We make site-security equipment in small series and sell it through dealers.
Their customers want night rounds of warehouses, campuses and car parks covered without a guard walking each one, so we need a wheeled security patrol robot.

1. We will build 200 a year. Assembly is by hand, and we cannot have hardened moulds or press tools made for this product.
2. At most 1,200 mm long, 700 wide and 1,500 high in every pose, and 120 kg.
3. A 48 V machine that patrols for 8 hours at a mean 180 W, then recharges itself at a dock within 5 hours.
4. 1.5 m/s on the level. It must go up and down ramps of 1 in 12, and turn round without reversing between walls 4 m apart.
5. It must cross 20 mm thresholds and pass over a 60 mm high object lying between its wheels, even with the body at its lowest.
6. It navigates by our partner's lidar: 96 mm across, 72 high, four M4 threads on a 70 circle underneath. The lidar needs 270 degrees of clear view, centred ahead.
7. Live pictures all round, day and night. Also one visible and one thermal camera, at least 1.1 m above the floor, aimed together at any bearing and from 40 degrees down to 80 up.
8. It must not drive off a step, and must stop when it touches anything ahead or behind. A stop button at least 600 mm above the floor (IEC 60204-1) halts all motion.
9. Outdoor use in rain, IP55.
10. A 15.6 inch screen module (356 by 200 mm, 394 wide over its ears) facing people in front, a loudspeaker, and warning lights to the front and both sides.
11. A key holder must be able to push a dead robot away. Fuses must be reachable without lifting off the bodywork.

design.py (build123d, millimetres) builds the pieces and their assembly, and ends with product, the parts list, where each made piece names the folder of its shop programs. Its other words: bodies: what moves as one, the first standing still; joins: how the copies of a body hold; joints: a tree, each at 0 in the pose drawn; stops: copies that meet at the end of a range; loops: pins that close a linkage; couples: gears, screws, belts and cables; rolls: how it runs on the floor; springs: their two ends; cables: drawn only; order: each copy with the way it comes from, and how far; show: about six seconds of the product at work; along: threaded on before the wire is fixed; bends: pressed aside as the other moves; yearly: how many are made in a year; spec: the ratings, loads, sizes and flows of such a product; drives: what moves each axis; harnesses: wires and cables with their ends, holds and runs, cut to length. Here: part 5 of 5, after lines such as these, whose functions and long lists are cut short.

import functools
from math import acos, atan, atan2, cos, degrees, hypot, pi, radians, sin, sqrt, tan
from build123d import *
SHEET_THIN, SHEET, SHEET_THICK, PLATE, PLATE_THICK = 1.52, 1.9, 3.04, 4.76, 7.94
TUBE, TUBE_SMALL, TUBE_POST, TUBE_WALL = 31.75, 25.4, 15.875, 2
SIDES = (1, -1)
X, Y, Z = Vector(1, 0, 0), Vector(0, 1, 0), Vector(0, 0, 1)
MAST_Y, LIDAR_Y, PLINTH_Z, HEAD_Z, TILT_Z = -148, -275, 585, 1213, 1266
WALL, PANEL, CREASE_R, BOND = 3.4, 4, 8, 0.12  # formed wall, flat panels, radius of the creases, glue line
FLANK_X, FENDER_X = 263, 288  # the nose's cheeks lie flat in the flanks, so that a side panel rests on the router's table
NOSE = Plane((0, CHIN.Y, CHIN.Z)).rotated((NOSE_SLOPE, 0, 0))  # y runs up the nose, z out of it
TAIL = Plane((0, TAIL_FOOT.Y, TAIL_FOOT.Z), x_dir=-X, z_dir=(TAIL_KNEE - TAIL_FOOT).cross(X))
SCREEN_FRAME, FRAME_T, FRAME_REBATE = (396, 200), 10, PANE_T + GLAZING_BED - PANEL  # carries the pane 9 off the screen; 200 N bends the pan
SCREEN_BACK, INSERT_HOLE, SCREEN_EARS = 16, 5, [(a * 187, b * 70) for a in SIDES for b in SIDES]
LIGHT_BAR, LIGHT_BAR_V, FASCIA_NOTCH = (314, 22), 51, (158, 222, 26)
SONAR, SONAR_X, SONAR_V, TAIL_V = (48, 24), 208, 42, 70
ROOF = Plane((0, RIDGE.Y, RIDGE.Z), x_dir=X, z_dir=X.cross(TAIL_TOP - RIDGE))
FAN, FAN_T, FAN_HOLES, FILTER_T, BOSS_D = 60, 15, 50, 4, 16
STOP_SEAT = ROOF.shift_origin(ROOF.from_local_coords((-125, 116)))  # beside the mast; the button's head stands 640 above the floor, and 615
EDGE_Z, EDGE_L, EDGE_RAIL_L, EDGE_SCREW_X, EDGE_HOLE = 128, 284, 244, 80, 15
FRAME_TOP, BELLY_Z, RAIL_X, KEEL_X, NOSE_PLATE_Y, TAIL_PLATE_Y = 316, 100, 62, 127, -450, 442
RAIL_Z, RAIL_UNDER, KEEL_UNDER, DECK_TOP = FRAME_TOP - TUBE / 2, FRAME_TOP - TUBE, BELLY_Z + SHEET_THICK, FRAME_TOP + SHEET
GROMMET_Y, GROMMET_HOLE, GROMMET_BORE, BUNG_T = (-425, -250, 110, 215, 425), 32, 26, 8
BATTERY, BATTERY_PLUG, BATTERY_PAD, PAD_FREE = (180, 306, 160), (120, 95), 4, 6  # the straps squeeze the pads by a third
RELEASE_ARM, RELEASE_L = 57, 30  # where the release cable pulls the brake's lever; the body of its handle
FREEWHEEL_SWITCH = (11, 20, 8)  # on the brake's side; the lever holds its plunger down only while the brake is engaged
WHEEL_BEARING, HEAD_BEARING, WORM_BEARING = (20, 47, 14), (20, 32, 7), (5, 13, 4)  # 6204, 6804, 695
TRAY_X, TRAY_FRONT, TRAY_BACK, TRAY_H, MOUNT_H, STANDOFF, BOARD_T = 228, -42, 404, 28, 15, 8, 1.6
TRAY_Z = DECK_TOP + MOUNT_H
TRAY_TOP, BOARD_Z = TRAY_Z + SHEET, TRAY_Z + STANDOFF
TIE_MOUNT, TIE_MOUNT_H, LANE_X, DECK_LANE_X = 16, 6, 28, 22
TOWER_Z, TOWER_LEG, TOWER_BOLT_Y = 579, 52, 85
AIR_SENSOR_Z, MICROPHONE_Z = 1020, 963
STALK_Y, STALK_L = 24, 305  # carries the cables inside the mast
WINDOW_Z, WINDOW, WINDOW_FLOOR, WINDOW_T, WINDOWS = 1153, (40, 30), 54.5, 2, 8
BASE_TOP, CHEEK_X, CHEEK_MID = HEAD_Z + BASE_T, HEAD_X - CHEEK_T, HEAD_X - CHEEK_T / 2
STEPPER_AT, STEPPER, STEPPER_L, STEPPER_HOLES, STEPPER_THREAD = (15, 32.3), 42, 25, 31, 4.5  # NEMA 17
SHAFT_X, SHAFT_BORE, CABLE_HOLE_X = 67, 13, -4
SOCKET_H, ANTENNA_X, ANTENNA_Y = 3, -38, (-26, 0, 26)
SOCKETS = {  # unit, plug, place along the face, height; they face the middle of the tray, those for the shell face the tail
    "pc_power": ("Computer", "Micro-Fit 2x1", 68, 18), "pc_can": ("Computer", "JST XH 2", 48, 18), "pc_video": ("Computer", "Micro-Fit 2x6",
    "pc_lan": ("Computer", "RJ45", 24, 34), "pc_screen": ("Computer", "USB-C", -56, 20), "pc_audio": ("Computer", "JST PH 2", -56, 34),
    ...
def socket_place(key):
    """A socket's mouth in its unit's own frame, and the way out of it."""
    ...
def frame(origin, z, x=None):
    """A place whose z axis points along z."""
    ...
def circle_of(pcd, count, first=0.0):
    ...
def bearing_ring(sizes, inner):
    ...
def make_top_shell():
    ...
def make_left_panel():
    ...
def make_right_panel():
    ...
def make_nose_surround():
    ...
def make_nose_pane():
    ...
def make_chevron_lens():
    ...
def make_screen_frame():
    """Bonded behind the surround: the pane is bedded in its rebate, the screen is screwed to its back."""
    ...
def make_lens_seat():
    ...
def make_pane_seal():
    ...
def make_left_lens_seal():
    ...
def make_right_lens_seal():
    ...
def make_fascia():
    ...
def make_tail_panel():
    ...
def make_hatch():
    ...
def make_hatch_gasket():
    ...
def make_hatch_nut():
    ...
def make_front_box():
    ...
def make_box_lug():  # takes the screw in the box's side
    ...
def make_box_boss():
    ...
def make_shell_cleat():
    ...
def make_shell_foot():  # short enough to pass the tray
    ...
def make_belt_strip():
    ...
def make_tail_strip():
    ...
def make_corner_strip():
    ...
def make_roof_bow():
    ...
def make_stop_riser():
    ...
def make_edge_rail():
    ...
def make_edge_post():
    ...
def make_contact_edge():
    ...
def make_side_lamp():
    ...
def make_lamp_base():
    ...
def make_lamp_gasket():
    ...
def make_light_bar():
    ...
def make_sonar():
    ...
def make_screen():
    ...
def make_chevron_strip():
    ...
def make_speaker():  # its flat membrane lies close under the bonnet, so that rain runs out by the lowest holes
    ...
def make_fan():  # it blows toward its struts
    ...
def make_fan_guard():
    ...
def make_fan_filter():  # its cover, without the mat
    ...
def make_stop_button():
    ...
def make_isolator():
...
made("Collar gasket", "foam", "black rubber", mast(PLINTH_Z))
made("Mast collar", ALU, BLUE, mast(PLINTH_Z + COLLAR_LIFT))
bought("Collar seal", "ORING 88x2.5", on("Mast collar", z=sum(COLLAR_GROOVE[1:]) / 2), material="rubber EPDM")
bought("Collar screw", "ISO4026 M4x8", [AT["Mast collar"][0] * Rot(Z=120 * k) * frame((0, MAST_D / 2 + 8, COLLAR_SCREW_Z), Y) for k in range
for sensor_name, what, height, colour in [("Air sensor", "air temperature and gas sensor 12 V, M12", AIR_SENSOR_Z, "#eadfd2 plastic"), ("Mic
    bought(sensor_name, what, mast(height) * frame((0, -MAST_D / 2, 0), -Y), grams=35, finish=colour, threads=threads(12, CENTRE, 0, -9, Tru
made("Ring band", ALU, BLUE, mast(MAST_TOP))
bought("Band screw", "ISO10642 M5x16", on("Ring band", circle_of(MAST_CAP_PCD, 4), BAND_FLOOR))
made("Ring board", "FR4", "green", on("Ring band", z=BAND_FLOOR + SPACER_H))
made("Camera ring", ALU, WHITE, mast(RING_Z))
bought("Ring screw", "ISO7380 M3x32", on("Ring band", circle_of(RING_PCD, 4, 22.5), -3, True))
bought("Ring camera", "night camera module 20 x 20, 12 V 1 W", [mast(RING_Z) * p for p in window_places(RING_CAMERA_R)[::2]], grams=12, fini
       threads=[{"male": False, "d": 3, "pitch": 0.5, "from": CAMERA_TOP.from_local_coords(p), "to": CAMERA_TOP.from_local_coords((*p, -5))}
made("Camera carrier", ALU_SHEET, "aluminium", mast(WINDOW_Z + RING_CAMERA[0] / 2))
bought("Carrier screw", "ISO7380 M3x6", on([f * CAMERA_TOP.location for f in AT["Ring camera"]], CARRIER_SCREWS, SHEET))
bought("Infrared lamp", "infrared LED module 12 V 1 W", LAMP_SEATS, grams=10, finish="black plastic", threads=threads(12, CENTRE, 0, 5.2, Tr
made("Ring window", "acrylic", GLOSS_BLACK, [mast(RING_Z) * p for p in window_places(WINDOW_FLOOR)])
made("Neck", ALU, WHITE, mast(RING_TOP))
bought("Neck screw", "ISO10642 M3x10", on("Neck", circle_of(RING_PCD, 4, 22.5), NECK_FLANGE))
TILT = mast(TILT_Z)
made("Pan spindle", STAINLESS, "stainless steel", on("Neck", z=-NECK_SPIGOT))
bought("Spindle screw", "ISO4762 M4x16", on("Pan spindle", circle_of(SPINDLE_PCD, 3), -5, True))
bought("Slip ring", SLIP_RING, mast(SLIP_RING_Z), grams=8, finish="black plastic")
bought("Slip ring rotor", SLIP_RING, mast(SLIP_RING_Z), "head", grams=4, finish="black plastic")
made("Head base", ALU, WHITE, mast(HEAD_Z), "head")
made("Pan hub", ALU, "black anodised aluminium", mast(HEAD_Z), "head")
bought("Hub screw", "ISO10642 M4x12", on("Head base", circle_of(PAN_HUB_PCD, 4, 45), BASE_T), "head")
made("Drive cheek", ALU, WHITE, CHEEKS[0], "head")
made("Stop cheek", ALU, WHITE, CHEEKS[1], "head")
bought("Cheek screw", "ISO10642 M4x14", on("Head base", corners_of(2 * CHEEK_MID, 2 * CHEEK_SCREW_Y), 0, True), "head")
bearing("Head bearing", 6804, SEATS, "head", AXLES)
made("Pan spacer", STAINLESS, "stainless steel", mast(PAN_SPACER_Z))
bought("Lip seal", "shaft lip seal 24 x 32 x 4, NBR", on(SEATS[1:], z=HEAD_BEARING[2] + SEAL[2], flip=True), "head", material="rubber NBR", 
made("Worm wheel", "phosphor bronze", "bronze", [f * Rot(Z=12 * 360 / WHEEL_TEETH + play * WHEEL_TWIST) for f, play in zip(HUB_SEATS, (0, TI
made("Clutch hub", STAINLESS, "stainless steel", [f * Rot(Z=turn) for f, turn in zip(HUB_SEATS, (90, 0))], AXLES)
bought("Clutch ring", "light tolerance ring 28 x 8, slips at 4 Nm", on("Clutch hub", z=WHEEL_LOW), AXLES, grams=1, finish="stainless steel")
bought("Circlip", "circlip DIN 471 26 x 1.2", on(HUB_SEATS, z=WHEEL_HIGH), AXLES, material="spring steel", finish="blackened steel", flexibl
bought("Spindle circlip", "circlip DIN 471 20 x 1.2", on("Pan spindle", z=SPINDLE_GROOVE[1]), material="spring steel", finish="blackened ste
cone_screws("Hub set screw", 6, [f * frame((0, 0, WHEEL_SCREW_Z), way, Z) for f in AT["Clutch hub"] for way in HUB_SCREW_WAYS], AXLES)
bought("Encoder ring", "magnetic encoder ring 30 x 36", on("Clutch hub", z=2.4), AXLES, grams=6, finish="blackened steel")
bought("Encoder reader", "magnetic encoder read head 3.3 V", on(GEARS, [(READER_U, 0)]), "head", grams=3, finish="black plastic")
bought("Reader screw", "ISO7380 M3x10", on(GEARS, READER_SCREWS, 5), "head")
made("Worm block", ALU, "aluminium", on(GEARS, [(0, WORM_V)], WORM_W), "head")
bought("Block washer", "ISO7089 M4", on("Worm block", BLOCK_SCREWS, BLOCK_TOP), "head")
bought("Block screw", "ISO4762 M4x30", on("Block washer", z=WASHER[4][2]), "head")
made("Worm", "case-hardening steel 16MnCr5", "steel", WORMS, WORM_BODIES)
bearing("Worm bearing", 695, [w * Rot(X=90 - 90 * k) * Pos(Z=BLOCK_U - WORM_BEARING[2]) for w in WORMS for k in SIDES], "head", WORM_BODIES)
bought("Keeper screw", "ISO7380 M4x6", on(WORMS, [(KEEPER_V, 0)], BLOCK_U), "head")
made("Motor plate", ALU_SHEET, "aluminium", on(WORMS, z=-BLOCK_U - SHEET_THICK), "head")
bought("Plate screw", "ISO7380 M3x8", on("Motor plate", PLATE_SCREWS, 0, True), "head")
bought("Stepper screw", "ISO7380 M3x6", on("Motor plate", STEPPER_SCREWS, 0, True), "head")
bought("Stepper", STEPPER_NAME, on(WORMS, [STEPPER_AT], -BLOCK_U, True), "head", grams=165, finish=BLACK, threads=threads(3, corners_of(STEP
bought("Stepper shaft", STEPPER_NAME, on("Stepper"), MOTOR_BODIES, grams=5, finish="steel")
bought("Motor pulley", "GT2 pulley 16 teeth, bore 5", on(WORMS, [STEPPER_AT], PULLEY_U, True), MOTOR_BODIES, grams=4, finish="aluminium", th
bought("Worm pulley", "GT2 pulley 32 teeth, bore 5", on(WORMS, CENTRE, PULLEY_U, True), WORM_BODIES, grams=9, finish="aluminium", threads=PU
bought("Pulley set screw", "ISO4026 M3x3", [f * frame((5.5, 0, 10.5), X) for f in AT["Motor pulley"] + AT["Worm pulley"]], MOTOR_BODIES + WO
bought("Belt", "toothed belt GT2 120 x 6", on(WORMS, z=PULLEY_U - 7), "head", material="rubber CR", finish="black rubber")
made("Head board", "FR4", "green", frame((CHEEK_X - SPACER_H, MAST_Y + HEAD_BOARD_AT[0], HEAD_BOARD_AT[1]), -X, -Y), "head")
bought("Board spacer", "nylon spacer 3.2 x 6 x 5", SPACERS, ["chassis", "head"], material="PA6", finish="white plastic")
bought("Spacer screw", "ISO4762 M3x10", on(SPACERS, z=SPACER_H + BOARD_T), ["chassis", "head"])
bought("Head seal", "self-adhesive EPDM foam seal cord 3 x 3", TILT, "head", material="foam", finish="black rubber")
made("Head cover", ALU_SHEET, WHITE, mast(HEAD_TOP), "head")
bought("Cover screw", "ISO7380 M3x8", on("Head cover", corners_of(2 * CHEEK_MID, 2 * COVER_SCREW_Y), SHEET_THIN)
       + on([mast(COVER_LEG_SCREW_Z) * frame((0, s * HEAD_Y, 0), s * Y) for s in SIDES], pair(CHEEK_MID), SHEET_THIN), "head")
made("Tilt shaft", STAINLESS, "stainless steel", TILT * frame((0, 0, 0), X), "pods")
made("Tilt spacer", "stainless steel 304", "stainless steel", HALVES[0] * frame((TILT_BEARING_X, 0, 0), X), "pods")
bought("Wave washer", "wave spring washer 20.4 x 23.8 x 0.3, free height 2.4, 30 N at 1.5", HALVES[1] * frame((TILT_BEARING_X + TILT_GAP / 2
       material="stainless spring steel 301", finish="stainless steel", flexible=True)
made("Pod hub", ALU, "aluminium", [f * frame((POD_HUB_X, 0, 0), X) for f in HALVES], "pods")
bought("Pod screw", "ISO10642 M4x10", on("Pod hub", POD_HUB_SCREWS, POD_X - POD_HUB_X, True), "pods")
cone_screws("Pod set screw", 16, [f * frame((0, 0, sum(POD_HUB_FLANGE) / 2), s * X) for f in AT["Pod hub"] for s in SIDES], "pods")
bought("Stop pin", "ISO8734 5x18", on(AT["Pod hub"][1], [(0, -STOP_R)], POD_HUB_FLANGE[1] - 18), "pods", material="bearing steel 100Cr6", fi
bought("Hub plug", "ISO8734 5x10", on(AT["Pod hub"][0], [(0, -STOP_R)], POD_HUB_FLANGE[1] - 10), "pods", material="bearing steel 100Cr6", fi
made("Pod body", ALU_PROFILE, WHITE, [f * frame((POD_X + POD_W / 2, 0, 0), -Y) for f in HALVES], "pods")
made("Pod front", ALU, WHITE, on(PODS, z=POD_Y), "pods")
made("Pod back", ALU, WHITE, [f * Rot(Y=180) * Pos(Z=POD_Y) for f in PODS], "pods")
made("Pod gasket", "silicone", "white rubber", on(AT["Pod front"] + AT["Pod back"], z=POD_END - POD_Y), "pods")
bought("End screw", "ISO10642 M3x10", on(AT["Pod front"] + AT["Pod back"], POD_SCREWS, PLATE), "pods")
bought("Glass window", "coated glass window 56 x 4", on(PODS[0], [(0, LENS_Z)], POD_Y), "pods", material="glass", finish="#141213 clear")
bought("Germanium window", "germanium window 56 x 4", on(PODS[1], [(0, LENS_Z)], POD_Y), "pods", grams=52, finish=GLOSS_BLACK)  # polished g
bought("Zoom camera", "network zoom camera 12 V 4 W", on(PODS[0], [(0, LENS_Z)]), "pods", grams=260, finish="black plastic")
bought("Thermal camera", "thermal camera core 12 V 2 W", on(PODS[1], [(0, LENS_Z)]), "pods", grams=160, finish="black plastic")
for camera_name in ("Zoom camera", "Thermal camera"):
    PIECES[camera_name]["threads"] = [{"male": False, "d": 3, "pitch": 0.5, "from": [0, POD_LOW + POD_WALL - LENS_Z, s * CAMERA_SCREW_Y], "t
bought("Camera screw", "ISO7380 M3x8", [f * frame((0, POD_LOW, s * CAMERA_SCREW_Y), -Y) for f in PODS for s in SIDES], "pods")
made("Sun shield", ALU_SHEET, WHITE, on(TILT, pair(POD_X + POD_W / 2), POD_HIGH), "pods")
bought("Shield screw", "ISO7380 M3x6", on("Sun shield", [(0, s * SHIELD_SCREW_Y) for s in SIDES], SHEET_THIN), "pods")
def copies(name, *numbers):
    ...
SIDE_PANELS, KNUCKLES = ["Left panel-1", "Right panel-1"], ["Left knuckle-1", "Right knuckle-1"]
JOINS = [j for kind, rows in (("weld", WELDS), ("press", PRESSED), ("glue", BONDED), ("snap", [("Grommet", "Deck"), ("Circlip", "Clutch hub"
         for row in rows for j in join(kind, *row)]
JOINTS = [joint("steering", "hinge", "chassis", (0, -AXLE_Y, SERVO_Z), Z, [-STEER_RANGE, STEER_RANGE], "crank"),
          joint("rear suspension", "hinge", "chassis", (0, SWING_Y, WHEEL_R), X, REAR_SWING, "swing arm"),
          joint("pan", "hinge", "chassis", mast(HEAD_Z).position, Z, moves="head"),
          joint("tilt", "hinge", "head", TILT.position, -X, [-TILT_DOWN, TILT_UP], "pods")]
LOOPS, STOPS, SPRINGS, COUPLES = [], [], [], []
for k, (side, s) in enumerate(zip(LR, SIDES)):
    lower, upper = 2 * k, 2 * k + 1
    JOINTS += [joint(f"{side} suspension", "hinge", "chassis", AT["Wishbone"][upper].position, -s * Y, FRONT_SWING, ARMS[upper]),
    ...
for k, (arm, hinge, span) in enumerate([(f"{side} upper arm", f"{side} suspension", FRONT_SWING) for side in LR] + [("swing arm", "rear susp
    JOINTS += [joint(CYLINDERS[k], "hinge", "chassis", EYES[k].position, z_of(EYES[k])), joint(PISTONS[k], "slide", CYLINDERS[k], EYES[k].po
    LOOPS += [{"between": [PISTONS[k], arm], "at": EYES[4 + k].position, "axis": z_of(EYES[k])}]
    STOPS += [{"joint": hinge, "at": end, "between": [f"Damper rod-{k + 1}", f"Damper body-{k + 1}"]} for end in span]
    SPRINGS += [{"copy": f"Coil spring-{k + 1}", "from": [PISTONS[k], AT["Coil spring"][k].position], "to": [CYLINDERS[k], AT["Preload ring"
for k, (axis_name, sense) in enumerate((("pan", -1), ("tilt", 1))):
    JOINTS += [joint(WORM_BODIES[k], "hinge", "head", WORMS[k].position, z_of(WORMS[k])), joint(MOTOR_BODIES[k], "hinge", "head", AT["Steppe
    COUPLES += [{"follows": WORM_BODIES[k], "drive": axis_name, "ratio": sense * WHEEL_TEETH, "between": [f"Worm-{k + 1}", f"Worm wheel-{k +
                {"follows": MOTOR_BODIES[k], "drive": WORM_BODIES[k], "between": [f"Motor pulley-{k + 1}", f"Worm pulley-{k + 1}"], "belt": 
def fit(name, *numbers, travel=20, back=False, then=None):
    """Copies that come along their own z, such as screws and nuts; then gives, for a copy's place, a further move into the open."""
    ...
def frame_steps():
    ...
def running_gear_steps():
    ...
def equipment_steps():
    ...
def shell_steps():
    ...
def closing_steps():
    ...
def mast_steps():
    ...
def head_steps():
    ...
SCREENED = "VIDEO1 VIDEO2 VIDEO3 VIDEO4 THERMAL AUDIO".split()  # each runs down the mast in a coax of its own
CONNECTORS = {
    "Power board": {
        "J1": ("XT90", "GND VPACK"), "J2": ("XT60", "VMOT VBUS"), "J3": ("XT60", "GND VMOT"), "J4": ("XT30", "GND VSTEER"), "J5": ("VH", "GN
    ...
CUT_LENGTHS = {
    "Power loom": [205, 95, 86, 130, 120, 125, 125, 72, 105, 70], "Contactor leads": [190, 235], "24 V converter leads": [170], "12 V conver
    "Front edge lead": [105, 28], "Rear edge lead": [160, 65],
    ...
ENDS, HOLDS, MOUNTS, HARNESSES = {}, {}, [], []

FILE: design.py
COLOURS = ("white", "yellow", "blue", "green", "orange", "violet", "grey", "brown")
NETS = {board[0] + ref[1:]: nets.split() for board, refs in CONNECTORS.items() for ref, (_, nets) in refs.items()}  # P1 is J1 of the power board
ENDS.update({board[0] + ref[1:]: {"board": f"{board}-1", "ref": ref, "keyed": "printed sleeve"} for board, refs in CONNECTORS.items() for ref in refs})
for key, (unit_name, plug, _, _) in SOCKETS.items():
    mouth, way_out = socket_place(key)
    ENDS[key] = {"on": f"{unit_name}-1", "by": plug, "at": AT[unit_name][0].position + mouth, "out": way_out, "row": Z.cross(way_out), "keyed": "printed sleeve"}


def leads(key, name, at, out, row=X, by="lead", **words):
    """An end on each copy of a piece, given in the piece's own frame."""
    for k, place in enumerate(AT[name], 1):
        turned = lambda way: Plane(place).from_local_coords(way) - place.position
        ENDS[f"{key}{k}"] = {"on": f"{name}-{k}", "by": by, "at": Plane(place).from_local_coords(at), "out": turned(out), "row": turned(row), **words}


def tie(key, host, spot, normal, along, bundle):
    """A cable tie on a base that is bonded to the host."""
    MOUNTS.append((host, frame(spot, normal, along.cross(normal))))
    HOLDS[key] = {"tie": f"Tie mount-{len(MOUNTS)}", "at": Vector(spot) + normal * (TIE_MOUNT_H + bundle / 2), "along": along}


def colour(net, k):
    return "black" if net == "GND" else "red" if net[0] in "+V" and not net.startswith("VIDEO") or net[-2:] in ("12", "24") else COLOURS[k % len(COLOURS)]


def wires(a, first, b, count, size, amps, nets=None, to=1):
    """Wires from pins of a, counted from first, to those of b."""
    nets = nets.split() if nets else NETS[a][first - 1:]
    return [[nets[k], f"{a}.{first + k}", f"{b}.{to + k}", f"{size} {colour(nets[k], first + k)}", amps] for k in range(count)]


def cable(kind, d, a, b, amps, nets=None, pins=range(1, 13), first=1):
    cores = [[net, str(k), str(pin), colour(net, k), amps] for k, (net, pin) in enumerate(zip(nets.split() if nets else NETS.get(a, []), pins), first)]
    return {"kind": kind, "d": d, "from": a, "to": b, **({"cores": cores} if cores else {"amps": amps})}


def covered(cover, *via):
    return {"via": via, "cover": cover}


def harness(name, after, runs, singles=(), cables=(), **end_words):
    """Puts the cut lengths between the ends and holds of each run."""
    runs, lengths = [run if isinstance(run, dict) else {"via": run} for run in runs], iter(CUT_LENGTHS.get(name, ()))
    keys = dict.fromkeys(stop for run in runs for stop in run["via"] if isinstance(stop, str))
    for run in runs:
        run["via"] = [item for stop in run["via"][:-1] for item in ([stop, next(lengths, 0)] if isinstance(stop, str) else [stop])] + [run["via"][-1]]
    HARNESSES.append({"name": name, "after": after, "ends": {key: {**ENDS[key], **end_words.get(key, {})} for key in keys if key in ENDS},
                      "holds": {key: {**HOLDS[key], **end_words.get(key, {})} for key in keys if key in HOLDS}, "runs": runs, "wires": list(singles), "cables": list(cables)})


def up_mast(x, y, z):
    return (x, MAST_Y + y, z)


# ---------------------------------------------------------------- where the units' wires leave them
leads("battery", "Battery", (BATTERY[0] / 2 + SOCKET_H, *BATTERY_PLUG), X, Y, "M23 6", exit=Z, amps=50, mm2=6)  # IP67 battery plug with two power and four signal contacts
leads("servo", "Steering motor", (6, 30, 26), Y, Z)
leads("servo_encoder", "Steering motor", (-6, 30, 26), Y, Z)
leads("motor", "Drive motor", (-48, -14, 60), -Y, Z)
leads("brake", "Motor brake", (0, 38, 18), Y)
leads("freewheel", "Freewheel switch", Vector(FREEWHEEL_SWITCH) / 2, Y)
leads("motor_encoder", "Motor encoder", (0, 24, 7), Y)
leads("edge", "Contact edge", (0, 0, 0), -Z)
leads("drop", "Drop sensor", (0, 0, -22), -Z)
leads("lidar", "Lidar", (0, 0, -12), -Z, by="M12 8", exit=Y)
leads("bar", "Light bar", (0, LIGHT_BAR[1] / 2 + 2, -12), -Z, by="JST PH 2")
leads("strip", "Chevron strip", (0, 20, -4), -Z, by="JST PH 2")
leads("lamp", "Lamp base", (0, 0, -10), -Z, by="JST PH 2")
leads("sonar", "Sonar", (0, SONAR[0] / 2, -13), -Z, by="JST PH 3")
leads("screen", "Screen", (-60, 20, -16), -Z, by="USB-C")
leads("speaker", "Speaker", (0, 0, -34), -Z)
leads("fan", "Fan", (FAN / 2, 16, -FAN_T / 2), X, Z)
leads("stop", "Stop button", (0, 0, -40), -Z, by="ferrule", pitch=4)
leads("key", "Isolator", (22, 0, -18), X, Z, "ferrule", pitch=12)
leads("air", "Air sensor", (0, 0, -9), -Z)
leads("microphone", "Microphone", (0, 0, -9), -Z)
leads("camera", "Ring camera", (0, 0, -14), -Z)
leads("infrared", "Infrared lamp", (0, 0, -14), -Z)
leads("stator", "Slip ring", (0, 0, -24), -Z)
leads("rotor", "Slip ring rotor", (0, 0, 2), Z)
leads("reader", "Encoder reader", (-2, 0, 5), Z, Y)
leads("zoom", "Zoom camera", (-8, 0, -30), -Z, Y, "JST GH 6")
leads("thermal", "Thermal camera", (8, 0, -20), -Z, Y, "JST GH 4")
ENDS["pan"] = {"on": "Stepper-1", "by": "lead", "at": AT["Stepper"][0].position + Vector(STEPPER_L - 4, 0, STEPPER / 2), "out": Z, "row": Y}
ENDS["tilt"] = {"on": "Stepper-2", "by": "lead", "at": AT["Stepper"][1].position + Vector(14, STEPPER / 2, -5), "out": Y, "row": X}
for k, place in enumerate(AT["Contact nut"], 1):
    ENDS[f"contact{k}"] = {"on": f"Contact screw-{k}", "by": "ring M4", "at": place.position, "out": X * (1 if place.position.X < 0 else -1), "row": -Y}

# ---------------------------------------------------------------- ties: power runs on the left of the middle, signals on the right
for key, y, bundle in (("p1", 62, 4), ("p2", 162, 14), ("p3", 245, 14)):
    tie(key, "Tray", (LANE_X, y, TRAY_TOP), Z, Y, bundle)
for key, y, bundle in (("s1", 5, 13), ("s2", 70, 13), ("s3", 160, 13), ("s4", 252, 12), ("s5", 325, 6)):
    tie(key, "Tray", (-LANE_X, y, TRAY_TOP), Z, Y, bundle)
tie("s6", "Tray", (88, 258, TRAY_TOP), Z, X, 6)
tie("m1", "Tray", (0, 172, TRAY_TOP), Z, Y, 10)
tie("v1", "Tray", (-204, 228, TRAY_TOP), Z, Y, 6)
tie("v2", "Tray", (-TRAY_X, 335, TRAY_Z + 16), -X, Y, 6)
tie("v3", "Tray", (-195, TRAY_BACK, TRAY_Z + 16), Y, X, 6)
tie("t2", "Tray", (0, TRAY_BACK, TRAY_Z + 19), Y, Z, 9)
for key, side, y, bundle in (("d1", -1, -385, 5), ("d2", -1, -282, 5), ("d3", -1, -100, 5), ("d4", 1, -100, 7), ("d5", 1, -155, 7), ("d6", -1, -195, 5)):
    tie(key, "Deck", (side * DECK_LANE_X, y, DECK_TOP), Z, Y, bundle)
for k, s in enumerate(SIDES, 1):
    tie(f"e{k}", "Nose plate", (s * 66, NOSE_PLATE_Y, 262), Y, X, 3)
    tie(f"t{k + 3}", "Tail plate", (s * 62, TAIL_PLATE_Y, 266), -Y, X, 3)
    tie(f"n{k}", "Nose surround", NOSE.from_local_coords((s * 216, 90)), -NOSE.z_dir, X, 5)
    tie(f"n{k + 2}", "Screen", NOSE.from_local_coords((s * 68, 70, -FRAME_T - SCREEN_BACK)), -NOSE.z_dir, X, 6)
    tie(f"f{k}", SIDE_PANELS[k - 1][:-2], (s * (FENDER_X - WALL), -372, 366), -s * X, Y, 5 * k - 2)
    tie(f"r{k}", SIDE_PANELS[k - 1][:-2], (s * (FENDER_X - WALL), 420, 388), -s * X, Y, 3)
    tie(f"b{k}", "Tail panel", TAIL.from_local_coords((-s * 243, 72)), -TAIL.z_dir, X, 5)
for key, x, y in (("f3", FENDER_X, -265), ("f4", FLANK_X, -155), ("f5", FLANK_X, -15), ("f6", FLANK_X, 125), ("f7", FLANK_X, 212), ("f8", FENDER_X, 310)):
    tie(key, "Right panel", (WALL - x, y, 368), X, Y, 10)
for key, x, v, along in (("b3", 140, 545, X), ("b4", 0, 545, X), ("b5", -140, 545, ROOF.y_dir), ("f9", -200, 116, X)):
    tie(key, "Top shell", ROOF.from_local_coords((x, v, -WALL)), -ROOF.z_dir, along, 6)
tie("e3", "Nose plate", (0, NOSE_PLATE_Y, 185), Y, Z, 3)
tie("e4", "Nose plate", (0, NOSE_PLATE_Y, 282), Y, Z, 5)
tie("t3", "Tail plate", (-60, TAIL_PLATE_Y, EDGE_Z + 16), -Y, X, 3)
tie("t1", "Tail plate", (0, TAIL_PLATE_Y, 262), -Y, Z, 9)
tie("u1", "Tower leg", (-TOWER_LEG, MAST_Y + TOWER_LEG + TUBE_SMALL / 2, 430), Y, Z, 11)
for key, z in (("u2", 90), ("u3", STALK_L - 12)):
    tie(key, "Cable stalk", up_mast(0, STALK_Y - TUBE_POST / 2, TOWER_Z + z), -Y, Z, 10)
tie("m2", "Drive motor", Plane(AT["Drive motor"][0]).from_local_coords((-14, -40, 40)), Z, X, 10)
for key, bung in zip(("w1", "w2", "w3", "w4", "w5"), copies("Small bung") + copies("Large bung")):
    HOLDS[key] = {"by": bung, "at": (0, GROMMET_Y[int(key[1]) - 1], FRAME_TOP + SHEET / 2), "along": Z, "after": bung}
HOLDS["y1"] = {"at": (0, GROMMET_Y[1], 300), "along": Z}
bought("Tie mount", "adhesive cable tie mount 16 x 16", [place for _, place in MOUNTS], ["chassis"] * (len(MOUNTS) - 1) + ["swing arm"], material="PA6", finish="black plastic")
JOINS += [[f"Tie mount-{k}", f"{host}-{3 if host == 'Tower leg' else 1}", "glue"] for k, (host, _) in enumerate(MOUNTS, 1)]


def stick_mounts(*hosts, then=None):
    return [step for k, (host, _) in enumerate(MOUNTS, 1) if host in hosts for step in fit("Tie mount", k, travel=30 if then else 10, then=then)]


# ---------------------------------------------------------------- chassis
CHASSIS_DONE, SHELL_DONE, CRIMPED_LAST, UNDER_SHELL = "Handle nut-1", "Hatch nut-8", {"fitted_in_place": True}, {"after": "@shell"}
MAIN, HEAVY, MEDIUM, OUTDOOR, LIGHT, FINE = "AWG10 silicone", "AWG12 silicone", "AWG18 silicone", "AWG22", "AWG24", "AWG30 silicone"
harness("Power loom", CHASSIS_DONE,
        [covered("sleeve", "battery1", (118, 105, 268), (80, 106, 276), (40, 108, 276), "w3"), ["w3", (2, 114, 348), "p2"], covered("braid", "p2", "p3"), ["p3", (2, 295, 349), (0, 332, 348), "P1"],
         ["p3", (45, 282, 392), "P3"], ["p3", (62, 268, 384), "P4"], covered("twisted", "p3", (-15, 280, 378), "C12"), ["p2", "drive_power"], ["p2", "p1", "steer_power"]],
        wires("P1", 1, "battery1", 2, MAIN, 25) + wires("C12", 1, "battery1", 2, LIGHT, 0.1, to=3) + wires("P3", 1, "drive_power", 2, HEAVY, 18.5) + wires("P4", 1, "steer_power", 2, MEDIUM, 2.5), battery1=CRIMPED_LAST)
harness("Contactor leads", CHASSIS_DONE, [["P2", (80, 280, 410), (44, 228, 385), "main_in"], ["P2", (90, 280, 418), (42, 196, 395), "main_out"]],
        wires("P2", 2, "main_in", 1, HEAVY, 21) + wires("P2", 1, "main_out", 1, HEAVY, 21))
harness("24 V converter leads", CHASSIS_DONE, [covered("sleeve", "dc24", (128, 205, 362), (130, 275, 395), "P5")], wires("P5", 1, "dc24", 4, MEDIUM, 4))
harness("12 V converter leads", CHASSIS_DONE, [covered("sleeve", "dc12", (126, 247, 365), (158, 282, 395), "P6")], wires("P6", 1, "dc12", 4, MEDIUM, 6))
for end, loom, at in (("front", "Signal loom", (0, NOSE_PLATE_Y + 8, 232)), ("rear", "Tail loom", (-96, TAIL_PLATE_Y - 10, 205))):
    ENDS[f"{end}_plug"] = {"by": "Superseal 2", "at": at, "out": -Z, "row": X, "mates": f"{loom}.{end}_socket"}
    ENDS[f"{end}_socket"] = {"by": "Superseal 2", "at": at, "out": Z, "row": X, "mates": f"{end.title()} edge lead.{end}_plug"}
harness("Front edge lead", CHASSIS_DONE, [["edge1", (0, -440, 130), "e3", "front_plug"]], wires("front_plug", 1, "edge1", 2, OUTDOOR, 0.12, " ".join(NETS["C2"])), front_plug=CRIMPED_LAST)
harness("Rear edge lead", CHASSIS_DONE, [["edge2", (0, 432, 130), (-30, 428, 140), "t3", "rear_plug"]], wires("rear_plug", 1, "edge2", 2, OUTDOOR, 0.12, " ".join(NETS["C6"])), rear_plug=CRIMPED_LAST)
harness("Signal loom", CHASSIS_DONE,  # the mast is lowered over its top, whose slack lets the ring board be plugged 65 above its seat
        [["front_socket", "e4", "w1", "d1"], ["drop1", (125, -418, 272), "e1", "e4"], ["drop2", (-125, -418, 272), "e2", "e4"], covered("braid", "d1", "d2", "d6", "d3", (-20, -45, 372), "s1"), ["fan1", (-52, -140, 332), "d3"],
         covered("braid", "s1", "s2", "s3", "s4"), covered("twisted", "s2", (0, 22, 358), "steer_can"), covered("twisted", "s3", (-16, 100, 368), (30, 78, 368), "drive_can"),
         covered("twisted", "s3", "pc_can"), ["s3", "pc_power"], ["s4", (-12, 222, 385), (30, 204, 392), "main_coil"], ["s4", (-55, 272, 372), (-90, 282, 376), "C2"], ["s4", (-48, 280, 368), "C3"],
         ["s4", (-34, 292, 368), "C4"], ["C4", (-52, 270, 385), "net_power"], ["s4", (-10, 284, 368), (40, 258, 370), "s6"], ["s5", (-32, 358, 378), "C1"], ["s5", (-32, 342, 370), "C11"],
         ["s5", (0, 280, 362), (45, 262, 362), "s6"], ["s5", (10, 295, 372), "P11"], ["s6", (124, 268, 378), "P8"], ["s6", (132, 262, 384), "P9"],
         ["s4", (-40, 300, 385), (-90, 305, 420), "C7"], ["s3", "net_head"], ["s3", "net_lidar"], ["s1", "pc_video"], covered("braid", "s1", (-40, -45, 378), "u1"),
         ["u1", up_mast(-20, 60, 510), up_mast(10, -20, 535), "lidar1"], covered("braid", "u1", up_mast(-25, 65, 490), up_mast(0, -2, 565), "u2", "u3"),
         ["u3", up_mast(0, -28, 940), up_mast(28, 10, 985), up_mast(-14, 28, 1035), "R10"], ["u3", up_mast(28, 8, 935), up_mast(-10, 28, 985), up_mast(-28, -12, 1040), "R11"],
         covered("braid", "u3", up_mast(-28, 8, 935), up_mast(8, -20, 990), up_mast(26, 18, 1040), "R12")],
        wires("C2", 1, "front_socket", 2, OUTDOOR, 0.12) + wires("C2", 3, "drop1", 3, LIGHT, 0.1) + wires("C2", 6, "drop2", 3, LIGHT, 0.1) + wires("C2", 9, "fan1", 2, LIGHT, 0.3)
        + wires("C3", 1, "pc_can", 2, LIGHT, 0.1) + wires("C3", 3, "steer_can", 2, LIGHT, 0.1) + wires("C3", 5, "drive_can", 5, LIGHT, 0.1) + wires("C11", 1, "P11", 4, LIGHT, 0.1)
        + wires("C4", 1, "net_power", 2, LIGHT, 1.5) + wires("C4", 3, "main_coil", 4, LIGHT, 0.2) + wires("P8", 1, "pc_power", 2, MEDIUM, 2.3) + wires("P9", 1, "C1", 3, MEDIUM, 6),
        [cable("6x0.25 screened cable", 5.2, "C7", "R10", 1.5), cable("Cat5e 2x2x0.14 cable", 3.8, "R11", "net_head", 0.05, pins=(1, 2, 3, 6)),
         *[cable("75 ohm micro coax", 1.5, "R12", "pc_video", 0.05, f"{net} GND", (2 * k + 1, 2 * k + 2), 2 * k + 1) for k, net in enumerate(SCREENED)],
         cable("Cat6 slim patch cable", 3.8, "net_lidar", "lidar1", 0.3)], C2=CRIMPED_LAST)
harness("Network patch", CHASSIS_DONE, [["pc_lan", (-36, 110, 382), (-40, 165, 378), "net_pc"]], cables=[cable("Cat6 slim patch cable", 3.8, "pc_lan", "net_pc", 0.05)])

harness("Tail loom", CHASSIS_DONE,
        [["contact1", "t1"], ["contact2", "t1"], ["rear_socket", (-90, 434, 262), "t5"], ["drop3", (125, 404, 270), "t4", (22, 428, 240), "t1"], ["drop4", (-125, 404, 270), "t5", (-22, 428, 240), "t1"],
         covered("sleeve", "t1", "w5", "t2"), ["t2", (25, 390, 392), (80, 340, 396), "P7"], ["t2", (-30, 402, 385), "C6"]],
        wires("P7", 1, "contact1", 1, "AWG14 silicone", 10) + wires("P7", 2, "contact2", 1, "AWG14 silicone", 10) + wires("C6", 1, "rear_socket", 2, OUTDOOR, 0.12)
        + wires("C6", 3, "drop3", 3, LIGHT, 0.1) + wires("C6", 6, "drop4", 3, LIGHT, 0.1), C6=CRIMPED_LAST)
harness("Steering loom", CHASSIS_DONE,
        [["steer_phases", (45, -20, 360), (28, -48, 370), "d4"], ["steer_encoder", (45, -15, 368), (22, -50, 376), "d4"], covered("braid", "d4", "d5"),
         covered("braid", "d5", (8, -228, 362), "w2", "y1"), ["y1", "servo1"], ["y1", "servo_encoder1"]],
        wires("steer_phases", 1, "servo1", 3, MEDIUM, 3, "U V W"), [cable("4x0.14 screened cable", 4, "steer_encoder", "servo_encoder1", 0.1, "+5V GND DATA+ DATA-")])
harness("Drive loom", CHASSIS_DONE,
        [["drive_phases", (30, 133, 368), "m1"], ["drive_encoder", (25, 128, 374), "m1"], ["m1", "w4"], ["C5", (-15, 290, 380), (0, 225, 360), "w4"],
         covered("braid", "w4", (-42, 245, 275), "m2"), ["m2", (30, 285, 260), "motor1"], ["m2", "brake1"], ["m2", (60, 268, 275), "motor_encoder1"], ["m2", (45, 285, 268), "freewheel1"]],
        wires("drive_phases", 1, "motor1", 3, "AWG14 silicone", 18, "U V W") + wires("C5", 1, "brake1", 2, "AWG22 silicone", 0.5) + wires("C5", 3, "freewheel1", 2, "AWG22 silicone", 0.12),
        [cable("8x0.08 screened robot cable", 4.2, "drive_encoder", "motor_encoder1", 0.1, "+5V GND A B INDEX HALL1 HALL2 HALL3")])

# ---------------------------------------------------------------- shell; all its plugs lie within a hand's reach of the hatch
for key, plug, x in (("screen", "USB-C", -140), ("audio", "JST SM 2", -158)):
    ENDS[f"{key}_socket"] = {"by": plug, "at": (x, 436, 402), "out": -Z, "row": X, "mates": f"Nose loom.{key}_plug"}
    ENDS[f"{key}_plug"] = {"by": plug, "at": (x, 436, 402), "out": Z, "row": X, "mates": f"Computer tails.{key}_socket"}
harness("Computer tails", CHASSIS_DONE, [["pc_screen", "v1"], ["pc_audio", "v1"], ["v1", (-222, 282, 372), "v2", (-234, 405, 349), "v3"], ["v3", "screen_socket"], ["v3", "audio_socket"]],
        wires("pc_audio", 1, "audio_socket", 2, LIGHT, 1, "SPEAKER+ SPEAKER-"), [cable("USB cable", 4, "pc_screen", "screen_socket", 1.6)])
harness("Nose loom", SHELL_DONE,
        [["lamp1", "f1", "n1"], ["sonar1", "n1"], ["strip1", "n1"], covered("tape", "n1", "n3", "n4"), ["bar1", "n4"], ["sonar2", "f2"], ["strip2", "f2"], covered("tape", "n4", "n2", "f2", "f3", "f4", "f5", "f6", "f7"),
         ["screen1", "n2"], ["lamp2", "f3"], ["speaker1", "f4"], covered("sleeve", "stop1", STOP_SEAT.from_local_coords((0, 0, -14)), "f9", "f5"), covered("tape", "f7", "f8", (-205, 378, 396), "C8"), covered("sleeve", "f8", (-200, 360, 400), "C10"),
         ["f8", (-240, 375, 410), (-175, 418, 465), "screen_plug"], ["f8", (-250, 380, 400), (-185, 422, 445), "audio_plug"]],
        [wire for k, end in enumerate(("bar1", "strip1", "strip2", "lamp1", "lamp2")) for wire in wires("C8", 2 * k + 1, end, 2, LIGHT, 0.3 if k else 0.9)]
        + wires("C8", 11, "sonar1", 3, LIGHT, 0.1) + wires("C8", 14, "sonar2", 3, LIGHT, 0.1) + wires("C10", 1, "stop1", 4, LIGHT, 0.1) + wires("audio_plug", 1, "speaker1", 2, LIGHT, 1, "SPEAKER+ SPEAKER-"),
        [cable("USB cable", 4, "screen_plug", "screen1", 1.6)], C8=UNDER_SHELL, C10=UNDER_SHELL, screen_plug=UNDER_SHELL, audio_plug=UNDER_SHELL)
harness("Transom loom", SHELL_DONE,  # it crosses under the roof, clear of the hatch
        [["lamp3", "r1", "b1"], ["sonar3", "b1"], covered("tape", "b1", (205, 432, 372), (195, 415, 460), "b3", "b4", (-100, 440, 488), "b5"), ["lamp4", "r2", "b2"], ["sonar4", "b2"], ["fan2", "b2"],
         covered("tape", "b2", (-205, 440, 372), (-205, 445, 460), "b5"), ["b5", (-103, 400, 455), "C9"]],
        [wire for k, end in enumerate(("lamp3", "lamp4", "fan2")) for wire in wires("C9", 2 * k + 1, end, 2, LIGHT, 0.3)]
        + wires("C9", 7, "sonar3", 3, LIGHT, 0.1) + wires("C9", 10, "sonar4", 3, LIGHT, 0.1), C9=UNDER_SHELL)
harness("Isolator leads", SHELL_DONE, [covered("braid", "key1", (172, 468, 415), (160, 448, 350), (100, 448, 338), "P10")], wires("P10", 1, "key1", 2, MAIN, 25), P10=UNDER_SHELL)

# ---------------------------------------------------------------- mast and head
harness("Air sensor lead", "Band screw-4", [covered("twisted", "air1", up_mast(-22, 5, 1035), "R13")], wires("R13", 1, "air1", 3, "AWG28", 0.1))
harness("Microphone lead", "Band screw-4", [covered("twisted", "microphone1", up_mast(14, -14, AIR_SENSOR_Z), "R14")], wires("R14", 1, "microphone1", 3, "AWG28", 0.1))
for k in range(1, WINDOWS + 1):
    module_end = f"camera{(k + 1) // 2}" if k % 2 else f"infrared{k // 2}"
    harness(f"Ring lead {k}", "Ring screw-4", [covered("twisted", module_end, f"R{k}")], wires(f"R{k}", 1, module_end, len(NETS[f"R{k}"]), "AWG28", 0.1))
SERVICE_LOOP = [up_mast(x, y, 1152 - 4 * k) for k, (x, y) in enumerate(circle_of(42, 6) + circle_of(42, 6)[:1])]  # lets the neck be held 150 off while the plug goes in
harness("Slip ring tails", "Ring screw-4", [covered("twisted", "stator1", up_mast(0, 0, 1168), *SERVICE_LOOP, "R9")], wires("R9", 1, "stator1", 12, "AWG28 PTFE", 0.9), R9=CRIMPED_LAST)
HEAD_DONE = "Block screw-4"
harness("Slip ring leads", HEAD_DONE, [covered("twisted", "rotor1", up_mast(8, 10, 1250), up_mast(12, 32, 1253), "H1")], wires("H1", 1, "rotor1", 12, "AWG28 PTFE", 0.9))
harness("Pan motor leads", HEAD_DONE, [["pan", "H2"]], wires("H2", 1, "pan", 4, "AWG26", 0.7))
harness("Tilt motor leads", HEAD_DONE, [["tilt", up_mast(12, 10, 1290), "H3"]], wires("H3", 1, "tilt", 4, "AWG26", 0.7))
HOLDS["g1"] = {"by": "tape", "on": "Stop cheek-1", "at": up_mast(1.2 - CHEEK_X, 0, 1295), "along": Z}
harness("Pan encoder lead", HEAD_DONE, [["reader1", up_mast(-34, -15, 1262), "g1", up_mast(-15, 48, 1308), "H4"]], wires("H4", 1, "reader1", 4, FINE, 0.05))
harness("Tilt encoder lead", HEAD_DONE, [["reader2", up_mast(20, 14, 1300), "H5"]], wires("H5", 1, "reader2", 4, FINE, 0.05))
SHAFT_HOLE = TILT.position + X * CABLE_HOLE_X + CABLE_HOLE_WAY * 8
HOLDS["g2"] = {"tie": "Tilt shaft-1", "at": SHAFT_HOLE - X * 13 + CABLE_HOLE_WAY * 3.6, "along": X}
HOLDS["y3"] = {"at": up_mast(2, 40, 1308), "along": X}
harness("Pod loom", "Camera screw-4",  # supply, Ethernet and video run in twisted pairs
        [covered("twisted", "zoom1", up_mast(76, 30, TILT_Z), up_mast(SHAFT_X, 0, TILT_Z), up_mast(12, 0, TILT_Z), SHAFT_HOLE + X * 2, "g2"),
         covered("twisted", "thermal1", up_mast(-76, 22, TILT_Z), up_mast(-SHAFT_X, 0, TILT_Z), up_mast(-10, 0, TILT_Z - 1), SHAFT_HOLE, "g2"),
         covered("twisted", "g2", up_mast(-29, -2, 1290), up_mast(-20, 24, 1306), "y3"), covered("twisted", "y3", "H6"), covered("twisted", "y3", "H7")],
        wires("H6", 1, "zoom1", 6, FINE, 0.35) + wires("H7", 1, "thermal1", 4, FINE, 0.2))


if __name__ == "__main__":
    assembly = Compound(children=[
        *placed("Top rail", make_top_rail()),  # Top rail
        *placed("Keel rail", make_keel_rail()),  # Keel rail
        *placed("Outrigger", make_outrigger()),  # Outrigger
        *placed("Tail outrigger", make_tail_outrigger()),  # Tail outrigger
        *placed("Nose brace", make_nose_brace()),  # Nose brace
        *placed("Bay brace", make_bay_brace()),  # Bay brace
        *placed("Guard rail", make_guard_rail()),  # Guard rail
        *placed("Guard leg", make_guard_leg()),  # Guard leg
        *placed("Guard post", make_guard_post()),  # Guard post
        *placed("Guard gusset", make_guard_gusset()),  # Guard gusset
        *placed("Nose plate", make_nose_plate()),  # Nose plate
        *placed("Box lug", make_box_lug()),  # Box lug
        *placed("Tail plate", make_tail_plate()),  # Tail plate
        *placed("Axle bulkhead", make_axle_bulkhead()),  # Axle bulkhead
        *placed("Bay bulkhead", make_bay_bulkhead()),  # Bay bulkhead
        *placed("Damper ear", make_damper_ear()),  # Damper ear
        *placed("Lug", make_lug()),  # Lug
        *placed("Deck sleeve", make_deck_sleeve()),  # Deck sleeve
        *placed("Tower sleeve", make_tower_sleeve()),  # Tower sleeve
        *placed("Keel sleeve", make_keel_sleeve()),  # Keel sleeve
        *placed("Deck", make_deck()),  # Deck
        *placed("Deck bolt"),  # Deck bolt
        *placed("Deck nut"),  # Deck nut
        *placed("Deck clinch nut"),  # Deck clinch nut
        *placed("Grommet", make_grommet()),  # Grommet
        *placed("Small bung", make_small_bung()),  # Small bung
        *placed("Large bung", make_large_bung()),  # Large bung
        *placed("Hood gasket", make_hood_gasket()),  # Hood gasket
        *placed("Hood nut", make_hood_nut()),  # Hood nut
        *placed("Damper hood", make_damper_hood()),  # Damper hood
        *placed("Hood screw"),  # Hood screw
        *placed("Belly plate", make_belly_plate()),  # Belly plate
        *placed("Belly bolt"),  # Belly bolt
        *placed("Belly nut"),  # Belly nut
        *placed("Battery pad", make_battery_pad()),  # Battery pad
        *placed("Battery", make_battery()),  # Battery
        *placed("Battery strap", make_battery_strap()),  # Battery strap
        *placed("Strap screw"),  # Strap screw
        *placed("Strap clinch nut"),  # Strap clinch nut
        *placed("Wishbone", make_wishbone()),  # Wishbone
        *placed("Wishbone pin", make_wishbone_pin()),  # Wishbone pin
        *placed("Swing pin", make_swing_pin()),  # Swing pin
        *placed("Pivot bush", make_pivot_bush()),  # Pivot bush
        *placed("Pivot screw"),  # Pivot screw
        *placed("Ball joint", make_ball_joint()),  # Ball joint
        *placed("Joint ball", make_joint_ball()),  # Joint ball
        *placed("Rod end", make_rod_end()),  # Rod end
        *placed("Rod end ball", make_rod_end_ball()),  # Rod end ball
        *placed("Jam nut"),  # Jam nut
        *placed("Tie rod", make_tie_rod()),  # Tie rod
        *placed("Tie screw"),  # Tie screw
        *placed("Left knuckle", make_left_knuckle()),  # Left knuckle
        *placed("Right knuckle", make_right_knuckle()),  # Right knuckle
        *placed("King bolt"),  # King bolt
        *placed("King nut"),  # King nut
        *placed("Servo plate", make_servo_plate()),  # Servo plate
        *placed("Servo plate screw"),  # Servo plate screw
        *placed("Steering gearhead", make_steering_gearhead()),  # Steering gearhead
        *placed("Steering motor", make_steering_motor()),  # Steering motor
        *placed("Steering shaft", make_steering_shaft()),  # Steering shaft
        *placed("Servo screw"),  # Servo screw
        *placed("Steering crank", make_steering_crank()),  # Steering crank
        *placed("Crank washer", make_crank_washer()),  # Crank washer
        *placed("Crank screw"),  # Crank screw
        *placed("Transaxle", make_transaxle()),  # Transaxle
        *placed("Drive motor", make_drive_motor()),  # Drive motor
        *placed("Motor brake", make_motor_brake()),  # Motor brake
        *placed("Freewheel switch", make_freewheel_switch()),  # Freewheel switch
        *placed("Motor encoder", make_motor_encoder()),  # Motor encoder
        *placed("Half shaft", make_half_shaft()),  # Half shaft
        *placed("Trailing arm", make_trailing_arm()),  # Trailing arm
        *placed("Axle screw"),  # Axle screw
        *placed("Damper body", make_damper_body()),  # Damper body
        *placed("Damper rod", make_damper_rod()),  # Damper rod
        *placed("Bump stop", make_bump_stop()),  # Bump stop
        *placed("Preload ring", make_preload_ring()),  # Preload ring
        *placed("Coil spring", make_coil_spring()),  # Coil spring
        *placed("Eye sleeve", make_eye_sleeve()),  # Eye sleeve
        *placed("Top eye bolt"),  # Top eye bolt
        *placed("Fork shim", make_fork_shim()),  # Fork shim
        *placed("Front eye bolt"),  # Front eye bolt
        *placed("Eye washer", make_eye_washer()),  # Eye washer
        *placed("Rear eye screw"),  # Rear eye screw
        *placed("Eye nut"),  # Eye nut
        *placed("Stub axle", make_stub_axle()),  # Stub axle
        *placed("Front hub", make_front_hub()),  # Front hub
        *placed("Rear hub", make_rear_hub()),  # Rear hub
        *placed("Wheel bearing outer", bearing_ring(WHEEL_BEARING, False)),  # Wheel bearing outer
        *placed("Wheel bearing inner", bearing_ring(WHEEL_BEARING, True)),  # Wheel bearing inner
        *placed("Bearing spacer", make_bearing_spacer()),  # Bearing spacer
        *placed("Axle washer", make_axle_washer()),  # Axle washer
        *placed("Axle nut"),  # Axle nut
        *placed("Hub cap", make_hub_cap()),  # Hub cap
        *placed("Rim", make_rim()),  # Rim
        *placed("Tyre", make_tyre()),  # Tyre
        *placed("Rim flange", make_rim_flange()),  # Rim flange
        *placed("Flange screw"),  # Flange screw
        *placed("Wheel bolt"),  # Wheel bolt
        *placed("Tray", make_tray()),  # Tray
        *placed("Rubber mount", make_rubber_mount()),  # Rubber mount
        *placed("Tray screw"),  # Tray screw
        *placed("Computer", make_computer()),  # Computer
        *placed("Router", make_router()),  # Router
        *placed("Steering driver", make_steering_driver()),  # Steering driver
        *placed("Drive controller", make_drive_controller()),  # Drive controller
        *placed("Contactor", make_contactor()),  # Contactor
        *placed("Converter 24 V", make_converter_24_v()),  # Converter 24 V
        *placed("Converter 12 V", make_converter_12_v()),  # Converter 12 V
        *placed("Antenna", make_antenna()),  # Antenna
        *placed("Unit screw"),  # Unit screw
        *placed("Tray clinch nut"),  # Tray clinch nut
        *placed("Standoff"),  # Standoff
        *placed("Power board", make_power_board()),  # Power board
        *placed("Controller board", make_controller_board()),  # Controller board
        *placed("Board screw"),  # Board screw
        *placed("Sensor bracket", make_sensor_bracket()),  # Sensor bracket
        *placed("Bracket clinch nut"),  # Bracket clinch nut
        *placed("Bracket screw"),  # Bracket screw
        *placed("Drop sensor", make_drop_sensor()),  # Drop sensor
        *placed("Drop sensor nut"),  # Drop sensor nut
        *placed("Front box", make_front_box()),  # Front box
        *placed("Box boss", make_box_boss()),  # Box boss
        *placed("Box insert"),  # Box insert
        *placed("Edge post", make_edge_post()),  # Edge post
        *placed("Edge rail", make_edge_rail()),  # Edge rail
        *placed("Contact edge", make_contact_edge()),  # Contact edge
        *placed("Box screw"),  # Box screw
        *placed("Box side screw"),  # Box side screw
        *placed("Edge screw"),  # Edge screw
        *placed("Post screw"),  # Post screw
        *placed("Charging block", make_charging_block()),  # Charging block
        *placed("Contact post", make_contact_post()),  # Contact post
        *placed("Charging contact", make_charging_contact()),  # Charging contact
        *placed("Contact screw"),  # Contact screw
        *placed("Contact back nut"),  # Contact back nut
        *placed("Contact nut"),  # Contact nut
        *placed("Block bolt"),  # Block bolt
        *placed("Block nut"),  # Block nut
        *placed("Release handle", make_release_handle()),  # Release handle
        *placed("Handle nut"),  # Handle nut
        *placed("Top shell", make_top_shell()),  # Top shell
        *placed("Left panel", make_left_panel()),  # Left panel
        *placed("Right panel", make_right_panel()),  # Right panel
        *placed("Fascia", make_fascia()),  # Fascia
        *placed("Tail panel", make_tail_panel()),  # Tail panel
        *placed("Nose surround", make_nose_surround()),  # Nose surround
        *placed("Screen frame", make_screen_frame()),  # Screen frame
        *placed("Frame insert"),  # Frame insert
        *placed("Nose pane", make_nose_pane()),  # Nose pane
        *placed("Lens seat", make_lens_seat()),  # Lens seat
        *placed("Chevron lens", make_chevron_lens()),  # Chevron lens
        *placed("Pane seal", make_pane_seal()),  # Pane seal
        *placed("Left lens seal", make_left_lens_seal()),  # Left lens seal
        *placed("Right lens seal", make_right_lens_seal()),  # Right lens seal
        *placed("Chevron strip", make_chevron_strip()),  # Chevron strip
        *placed("Screen", make_screen()),  # Screen
        *placed("Screen screw"),  # Screen screw
        *placed("Light bar", make_light_bar()),  # Light bar
        *placed("Sonar", make_sonar()),  # Sonar
        *placed("Lamp gasket", make_lamp_gasket()),  # Lamp gasket
        *placed("Lamp base", make_lamp_base()),  # Lamp base
        *placed("Red lamp", make_side_lamp()),  # Red lamp
        *placed("Blue lamp", make_side_lamp()),  # Blue lamp
        *placed("Lamp nut"),  # Lamp nut
        *placed("Speaker", make_speaker()),  # Speaker
        *placed("Belt strip", make_belt_strip()),  # Belt strip
        *placed("Tail strip", make_tail_strip()),  # Tail strip
        *placed("Corner strip", make_corner_strip()),  # Corner strip
        *placed("Roof bow", make_roof_bow()),  # Roof bow
        *placed("Hatch gasket", make_hatch_gasket()),  # Hatch gasket
        *placed("Hatch", make_hatch()),  # Hatch
        *placed("Hatch nut", make_hatch_nut()),  # Hatch nut
        *placed("Hatch screw"),  # Hatch screw
        *placed("Fan guard", make_fan_guard()),  # Fan guard
        *placed("Fan filter", make_fan_filter()),  # Fan filter
        *placed("Fan", make_fan()),  # Fan
        *placed("Fan screw"),  # Fan screw
        *placed("Fan nut"),  # Fan nut
        *placed("Stop riser", make_stop_riser()),  # Stop riser
        *placed("Riser screw"),  # Riser screw
        *placed("Stop button", make_stop_button()),  # Stop button
        *placed("Isolator", make_isolator()),  # Isolator
        *placed("Panel seal", make_panel_seal()),  # Panel seal
        *placed("Panel nut", make_panel_nut()),  # Panel nut
        *placed("Deck seal", make_deck_seal()),  # Deck seal
        *placed("Shell cleat", make_shell_cleat()),  # Shell cleat
        *placed("Cleat clinch nut"),  # Cleat clinch nut
        *placed("Shell screw"),  # Shell screw
        *placed("Tail screw"),  # Tail screw
        *placed("Shell foot", make_shell_foot()),  # Shell foot
        *placed("Tower foot", make_tower_foot()),  # Tower foot
        *placed("Tower leg", make_tower_leg()),  # Tower leg
        *placed("Tower top", make_tower_top()),  # Tower top
        *placed("Cable stalk", make_cable_stalk()),  # Cable stalk
        *placed("Tower bolt"),  # Tower bolt
        *placed("Tower nut"),  # Tower nut
        *placed("Lidar pedestal", make_lidar_pedestal()),  # Lidar pedestal
        *placed("Pedestal seal", make_pedestal_seal()),  # Pedestal seal
        *placed("Lidar", make_lidar()),  # Lidar
        *placed("Lidar screw"),  # Lidar screw
        *placed("Lidar cap", make_lidar_cap()),  # Lidar cap
        *placed("Cap screw"),  # Cap screw
        *placed("Mast foot", make_mast_foot()),  # Mast foot
        *placed("Mast tube", make_mast_tube()),  # Mast tube
        *placed("Mast cap", make_mast_cap()),  # Mast cap
        *placed("Mast screw"),  # Mast screw
        *placed("Collar gasket", make_collar_gasket()),  # Collar gasket
        *placed("Mast collar", make_mast_collar()),  # Mast collar
        *placed("Collar seal"),  # Collar seal
        *placed("Collar screw"),  # Collar screw
        *placed("Air sensor", make_air_sensor()),  # Air sensor
        *placed("Microphone", make_microphone()),  # Microphone
        *placed("Ring band", make_ring_band()),  # Ring band
        *placed("Band screw"),  # Band screw
        *placed("Ring board", make_ring_board()),  # Ring board
        *placed("Camera ring", make_camera_ring()),  # Camera ring
        *placed("Ring screw"),  # Ring screw
        *placed("Ring camera", make_ring_camera()),  # Ring camera
        *placed("Camera carrier", make_camera_carrier()),  # Camera carrier
        *placed("Carrier screw"),  # Carrier screw
        *placed("Infrared lamp", make_infrared_lamp()),  # Infrared lamp
        *placed("Ring window", make_ring_window()),  # Ring window
        *placed("Neck", make_neck()),  # Neck
        *placed("Neck screw"),  # Neck screw
        *placed("Pan spindle", make_pan_spindle()),  # Pan spindle
        *placed("Spindle screw"),  # Spindle screw
        *placed("Slip ring", make_slip_ring()),  # Slip ring
        *placed("Slip ring rotor", make_slip_ring_rotor()),  # Slip ring rotor
        *placed("Head base", make_head_base()),  # Head base
        *placed("Pan hub", make_pan_hub()),  # Pan hub
        *placed("Hub screw"),  # Hub screw
        *placed("Drive cheek", make_drive_cheek()),  # Drive cheek
        *placed("Stop cheek", make_stop_cheek()),  # Stop cheek
        *placed("Cheek screw"),  # Cheek screw
        *placed("Head bearing outer", bearing_ring(HEAD_BEARING, False)),  # Head bearing outer
        *placed("Head bearing inner", bearing_ring(HEAD_BEARING, True)),  # Head bearing inner
        *placed("Pan spacer", make_pan_spacer()),  # Pan spacer
        *placed("Lip seal", make_lip_seal()),  # Lip seal
        *placed("Worm wheel", make_worm_wheel()),  # Worm wheel
        *placed("Clutch hub", make_clutch_hub()),  # Clutch hub
        *placed("Clutch ring", make_clutch_ring()),  # Clutch ring
        *placed("Circlip", make_circlip()),  # Circlip
        *placed("Spindle circlip", make_spindle_circlip()),  # Spindle circlip
        *placed("Hub set screw"),  # Hub set screw
        *placed("Encoder ring", make_encoder_ring()),  # Encoder ring
        *placed("Encoder reader", make_encoder_reader()),  # Encoder reader
        *placed("Reader screw"),  # Reader screw
        *placed("Worm block", make_worm_block()),  # Worm block
        *placed("Block washer"),  # Block washer
        *placed("Block screw"),  # Block screw
        *placed("Worm", make_worm()),  # Worm
        *placed("Worm bearing outer", bearing_ring(WORM_BEARING, False)),  # Worm bearing outer
        *placed("Worm bearing inner", bearing_ring(WORM_BEARING, True)),  # Worm bearing inner
        *placed("Keeper screw"),  # Keeper screw
        *placed("Motor plate", make_motor_plate()),  # Motor plate
        *placed("Plate screw"),  # Plate screw
        *placed("Stepper screw"),  # Stepper screw
        *placed("Stepper", make_stepper()),  # Stepper
        *placed("Stepper shaft", make_stepper_shaft()),  # Stepper shaft
        *placed("Motor pulley", make_motor_pulley()),  # Motor pulley
        *placed("Worm pulley", make_worm_pulley()),  # Worm pulley
        *placed("Pulley set screw"),  # Pulley set screw
        *placed("Belt", make_belt()),  # Belt
        *placed("Head board", make_head_board()),  # Head board
        *placed("Board spacer", make_board_spacer()),  # Board spacer
        *placed("Spacer screw"),  # Spacer screw
        *placed("Head seal", make_head_seal()),  # Head seal
        *placed("Head cover", make_head_cover()),  # Head cover
        *placed("Cover screw"),  # Cover screw
        *placed("Tilt shaft", make_tilt_shaft()),  # Tilt shaft
        *placed("Tilt spacer", make_tilt_spacer()),  # Tilt spacer
        *placed("Wave washer", make_wave_washer()),  # Wave washer
        *placed("Pod hub", make_pod_hub()),  # Pod hub
        *placed("Pod screw"),  # Pod screw
        *placed("Pod set screw"),  # Pod set screw
        *placed("Stop pin"),  # Stop pin
        *placed("Hub plug"),  # Hub plug
        *placed("Pod body", make_pod_body()),  # Pod body
        *placed("Pod front", make_pod_front()),  # Pod front
        *placed("Pod back", make_pod_back()),  # Pod back
        *placed("Pod gasket", make_pod_gasket()),  # Pod gasket
        *placed("End screw"),  # End screw
        *placed("Glass window", make_pod_window()),  # Glass window
        *placed("Germanium window", make_pod_window()),  # Germanium window
        *placed("Zoom camera", make_zoom_camera()),  # Zoom camera
        *placed("Thermal camera", make_thermal_camera()),  # Thermal camera
        *placed("Camera screw"),  # Camera screw
        *placed("Sun shield", make_sun_shield()),  # Sun shield
        *placed("Shield screw"),  # Shield screw
        *placed("Tie mount", make_tie_mount()),  # Tie mount
    ])

product = {
    "name": "Wheeled security patrol robot",
    "yearly": 200,

    "pieces": PIECES,
    "bodies": BODIES,
    "joins": JOINS,
    "joints": JOINTS,
    "loops": LOOPS,
    "stops": STOPS,
    "springs": SPRINGS,
    "bends": [list(both) for both in zip(copies("Bump stop"), copies("Damper body"))],
    "couples": COUPLES,
    "rolls": {"along": [0, -1, 0], "wheels": [[body, tyre] for body, tyre in zip(WHEEL_BODIES, copies("Tyre"))]},
    "drives": [
        # 2.4 Nm at 3000 rpm, 24:1 at 85%, shared by the differential
        *[{"joint": body, "by": ["Transaxle-1", shaft], "rated": 24, "peak": 48, "speed": 750, "brake": True} for body, shaft in zip(WHEEL_BODIES[2:], copies("Half shaft"))],
        # 0.32 Nm, 100:1 at 80%
        {"joint": "steering", "by": ["Steering gearhead-1", "Steering shaft-1"], "rated": 25, "peak": 40, "speed": 45},
        # 0.06 Nm at 1000 rpm, where 14 V of the 24 go to back EMF; belt 2:1, greased self-locking worm 50:1 at 35%; the clutch slips at 4 Nm
        {"joint": "pan", "by": ["Stepper-1", "Stepper shaft-1"], "rated": 2, "peak": 4, "speed": 60},
        {"joint": "tilt", "by": ["Stepper-2", "Stepper shaft-2"], "rated": 2, "peak": 4, "speed": 40}],
    # 48 V: battery with its own 40 A fuse, isolator (Power loom, Isolator leads); 4 A on patrol, 25 A at full drive, 43 A for seconds. Its BMS reports charge, current and temperature by CAN.
    #   The dock gives 10 A through an ideal diode, of which 8 reach the pack: full in under 4 hours. The controller reads the contacts' voltage.
    #   It feeds the pack's side of the isolator: with the key off every load is dead, on the dock too, and the pack still charges; only the charging fuse stays live.
    #   Behind a 30 A fuse and the contactor: drive controller 18.5 A, 37 at peak (Drive loom: motor, encoder, Hall tracks), steering driver 2.5 A (Steering loom: motor, encoder).
    # 24 V, 4 A of the converter's 5: computer with screen and speaker (Signal loom, Nose loom); through relays K1 and K2 the precharge relay, the contactor's coil, the brake (Drive loom)
    #   and, over the slip ring, the head board with both steppers.
    # 12 V, 6 A of the converter's 10, fused on the controller board: router and, by PoE, the lidar; drop sensors and contact edges (Signal and Tail looms); lamps and fans (Nose, Transom and Signal looms);
    #   ring board 1.5 A (Signal loom): night cameras, infrared lamps, air sensor, microphone; over the slip ring both pod cameras (Pod loom).
    #   The ring's modules and the pods each have a further, self-resetting fuse, sized for their fine wires.
    # 5 V and 3.3 V come from regulators on the boards: sonars, controllers, pan and tilt encoders.
    # Stop: the freewheel switch (Drive loom), either contact edge (Signal and Tail looms) or the button's two contacts (Nose loom) drop K1 and K2 and cut the brake's coil, without the processor.
    #   All five drives lose their supply and the brake closes in 30 ms. Nothing drives while the brake is lifted by hand; after the button, nothing until the operator resets it.
    #   Start: with K1, K2 and the contactor read back as open, the relays pull in, 22 ohm charge the drivers, and only then the contactor closes.
    #   To leave what it has touched, K3 or K4 bridges that edge, and the same contact takes away the drive controller's enable toward it.
    #   Lidar and sonars slow it to 0.15 m/s near anything: it stands after 13 to 19 mm, within an edge's lead of 24. Only the rear wheels brake: routes fall 5 degrees at most.
    #   The drop sensors see the floor to 1750 ahead of the axle, against 1585 for the longest stop. It goes no faster than it can stop on the floor they confirm, and reverses at 0.15 m/s.
    "harnesses": HARNESSES,
    "cables": [{"d": 5, "finish": "black plastic", "through": [  # the Bowden cable that lifts the brake of a dead robot
        ["swing arm", Plane(AT["Motor brake"][0]).from_local_coords((RELEASE_ARM, 0, 27)), X], ["chassis", (138, 355, 228), Y], ["chassis", AT["Release handle"][0].position - Y * RELEASE_L, Y]]}],
    "order": frame_steps() + running_gear_steps() + equipment_steps() + shell_steps() + closing_steps() + mast_steps() + head_steps(),
    "show": [{"move": {"roll": 500, "pan": 60}, "seconds": 1.5},
             {"move": {"steering": 26, "pan": -70, "tilt": -30}, "seconds": 1.3},
             {"move": {"steering": -26, "pan": 30, "tilt": 55}, "seconds": 1.4},
             {"move": {"steering": 0, "pan": 0, "tilt": 0}, "seconds": 0.8},
             {"move": {"roll": 900}, "seconds": 1.2}],
    "spec": {"size": [600, 1078, 1324], "grams": 100000, "volts": 48, "watts": 180, "run_hours": 8, "ip": 55},
}
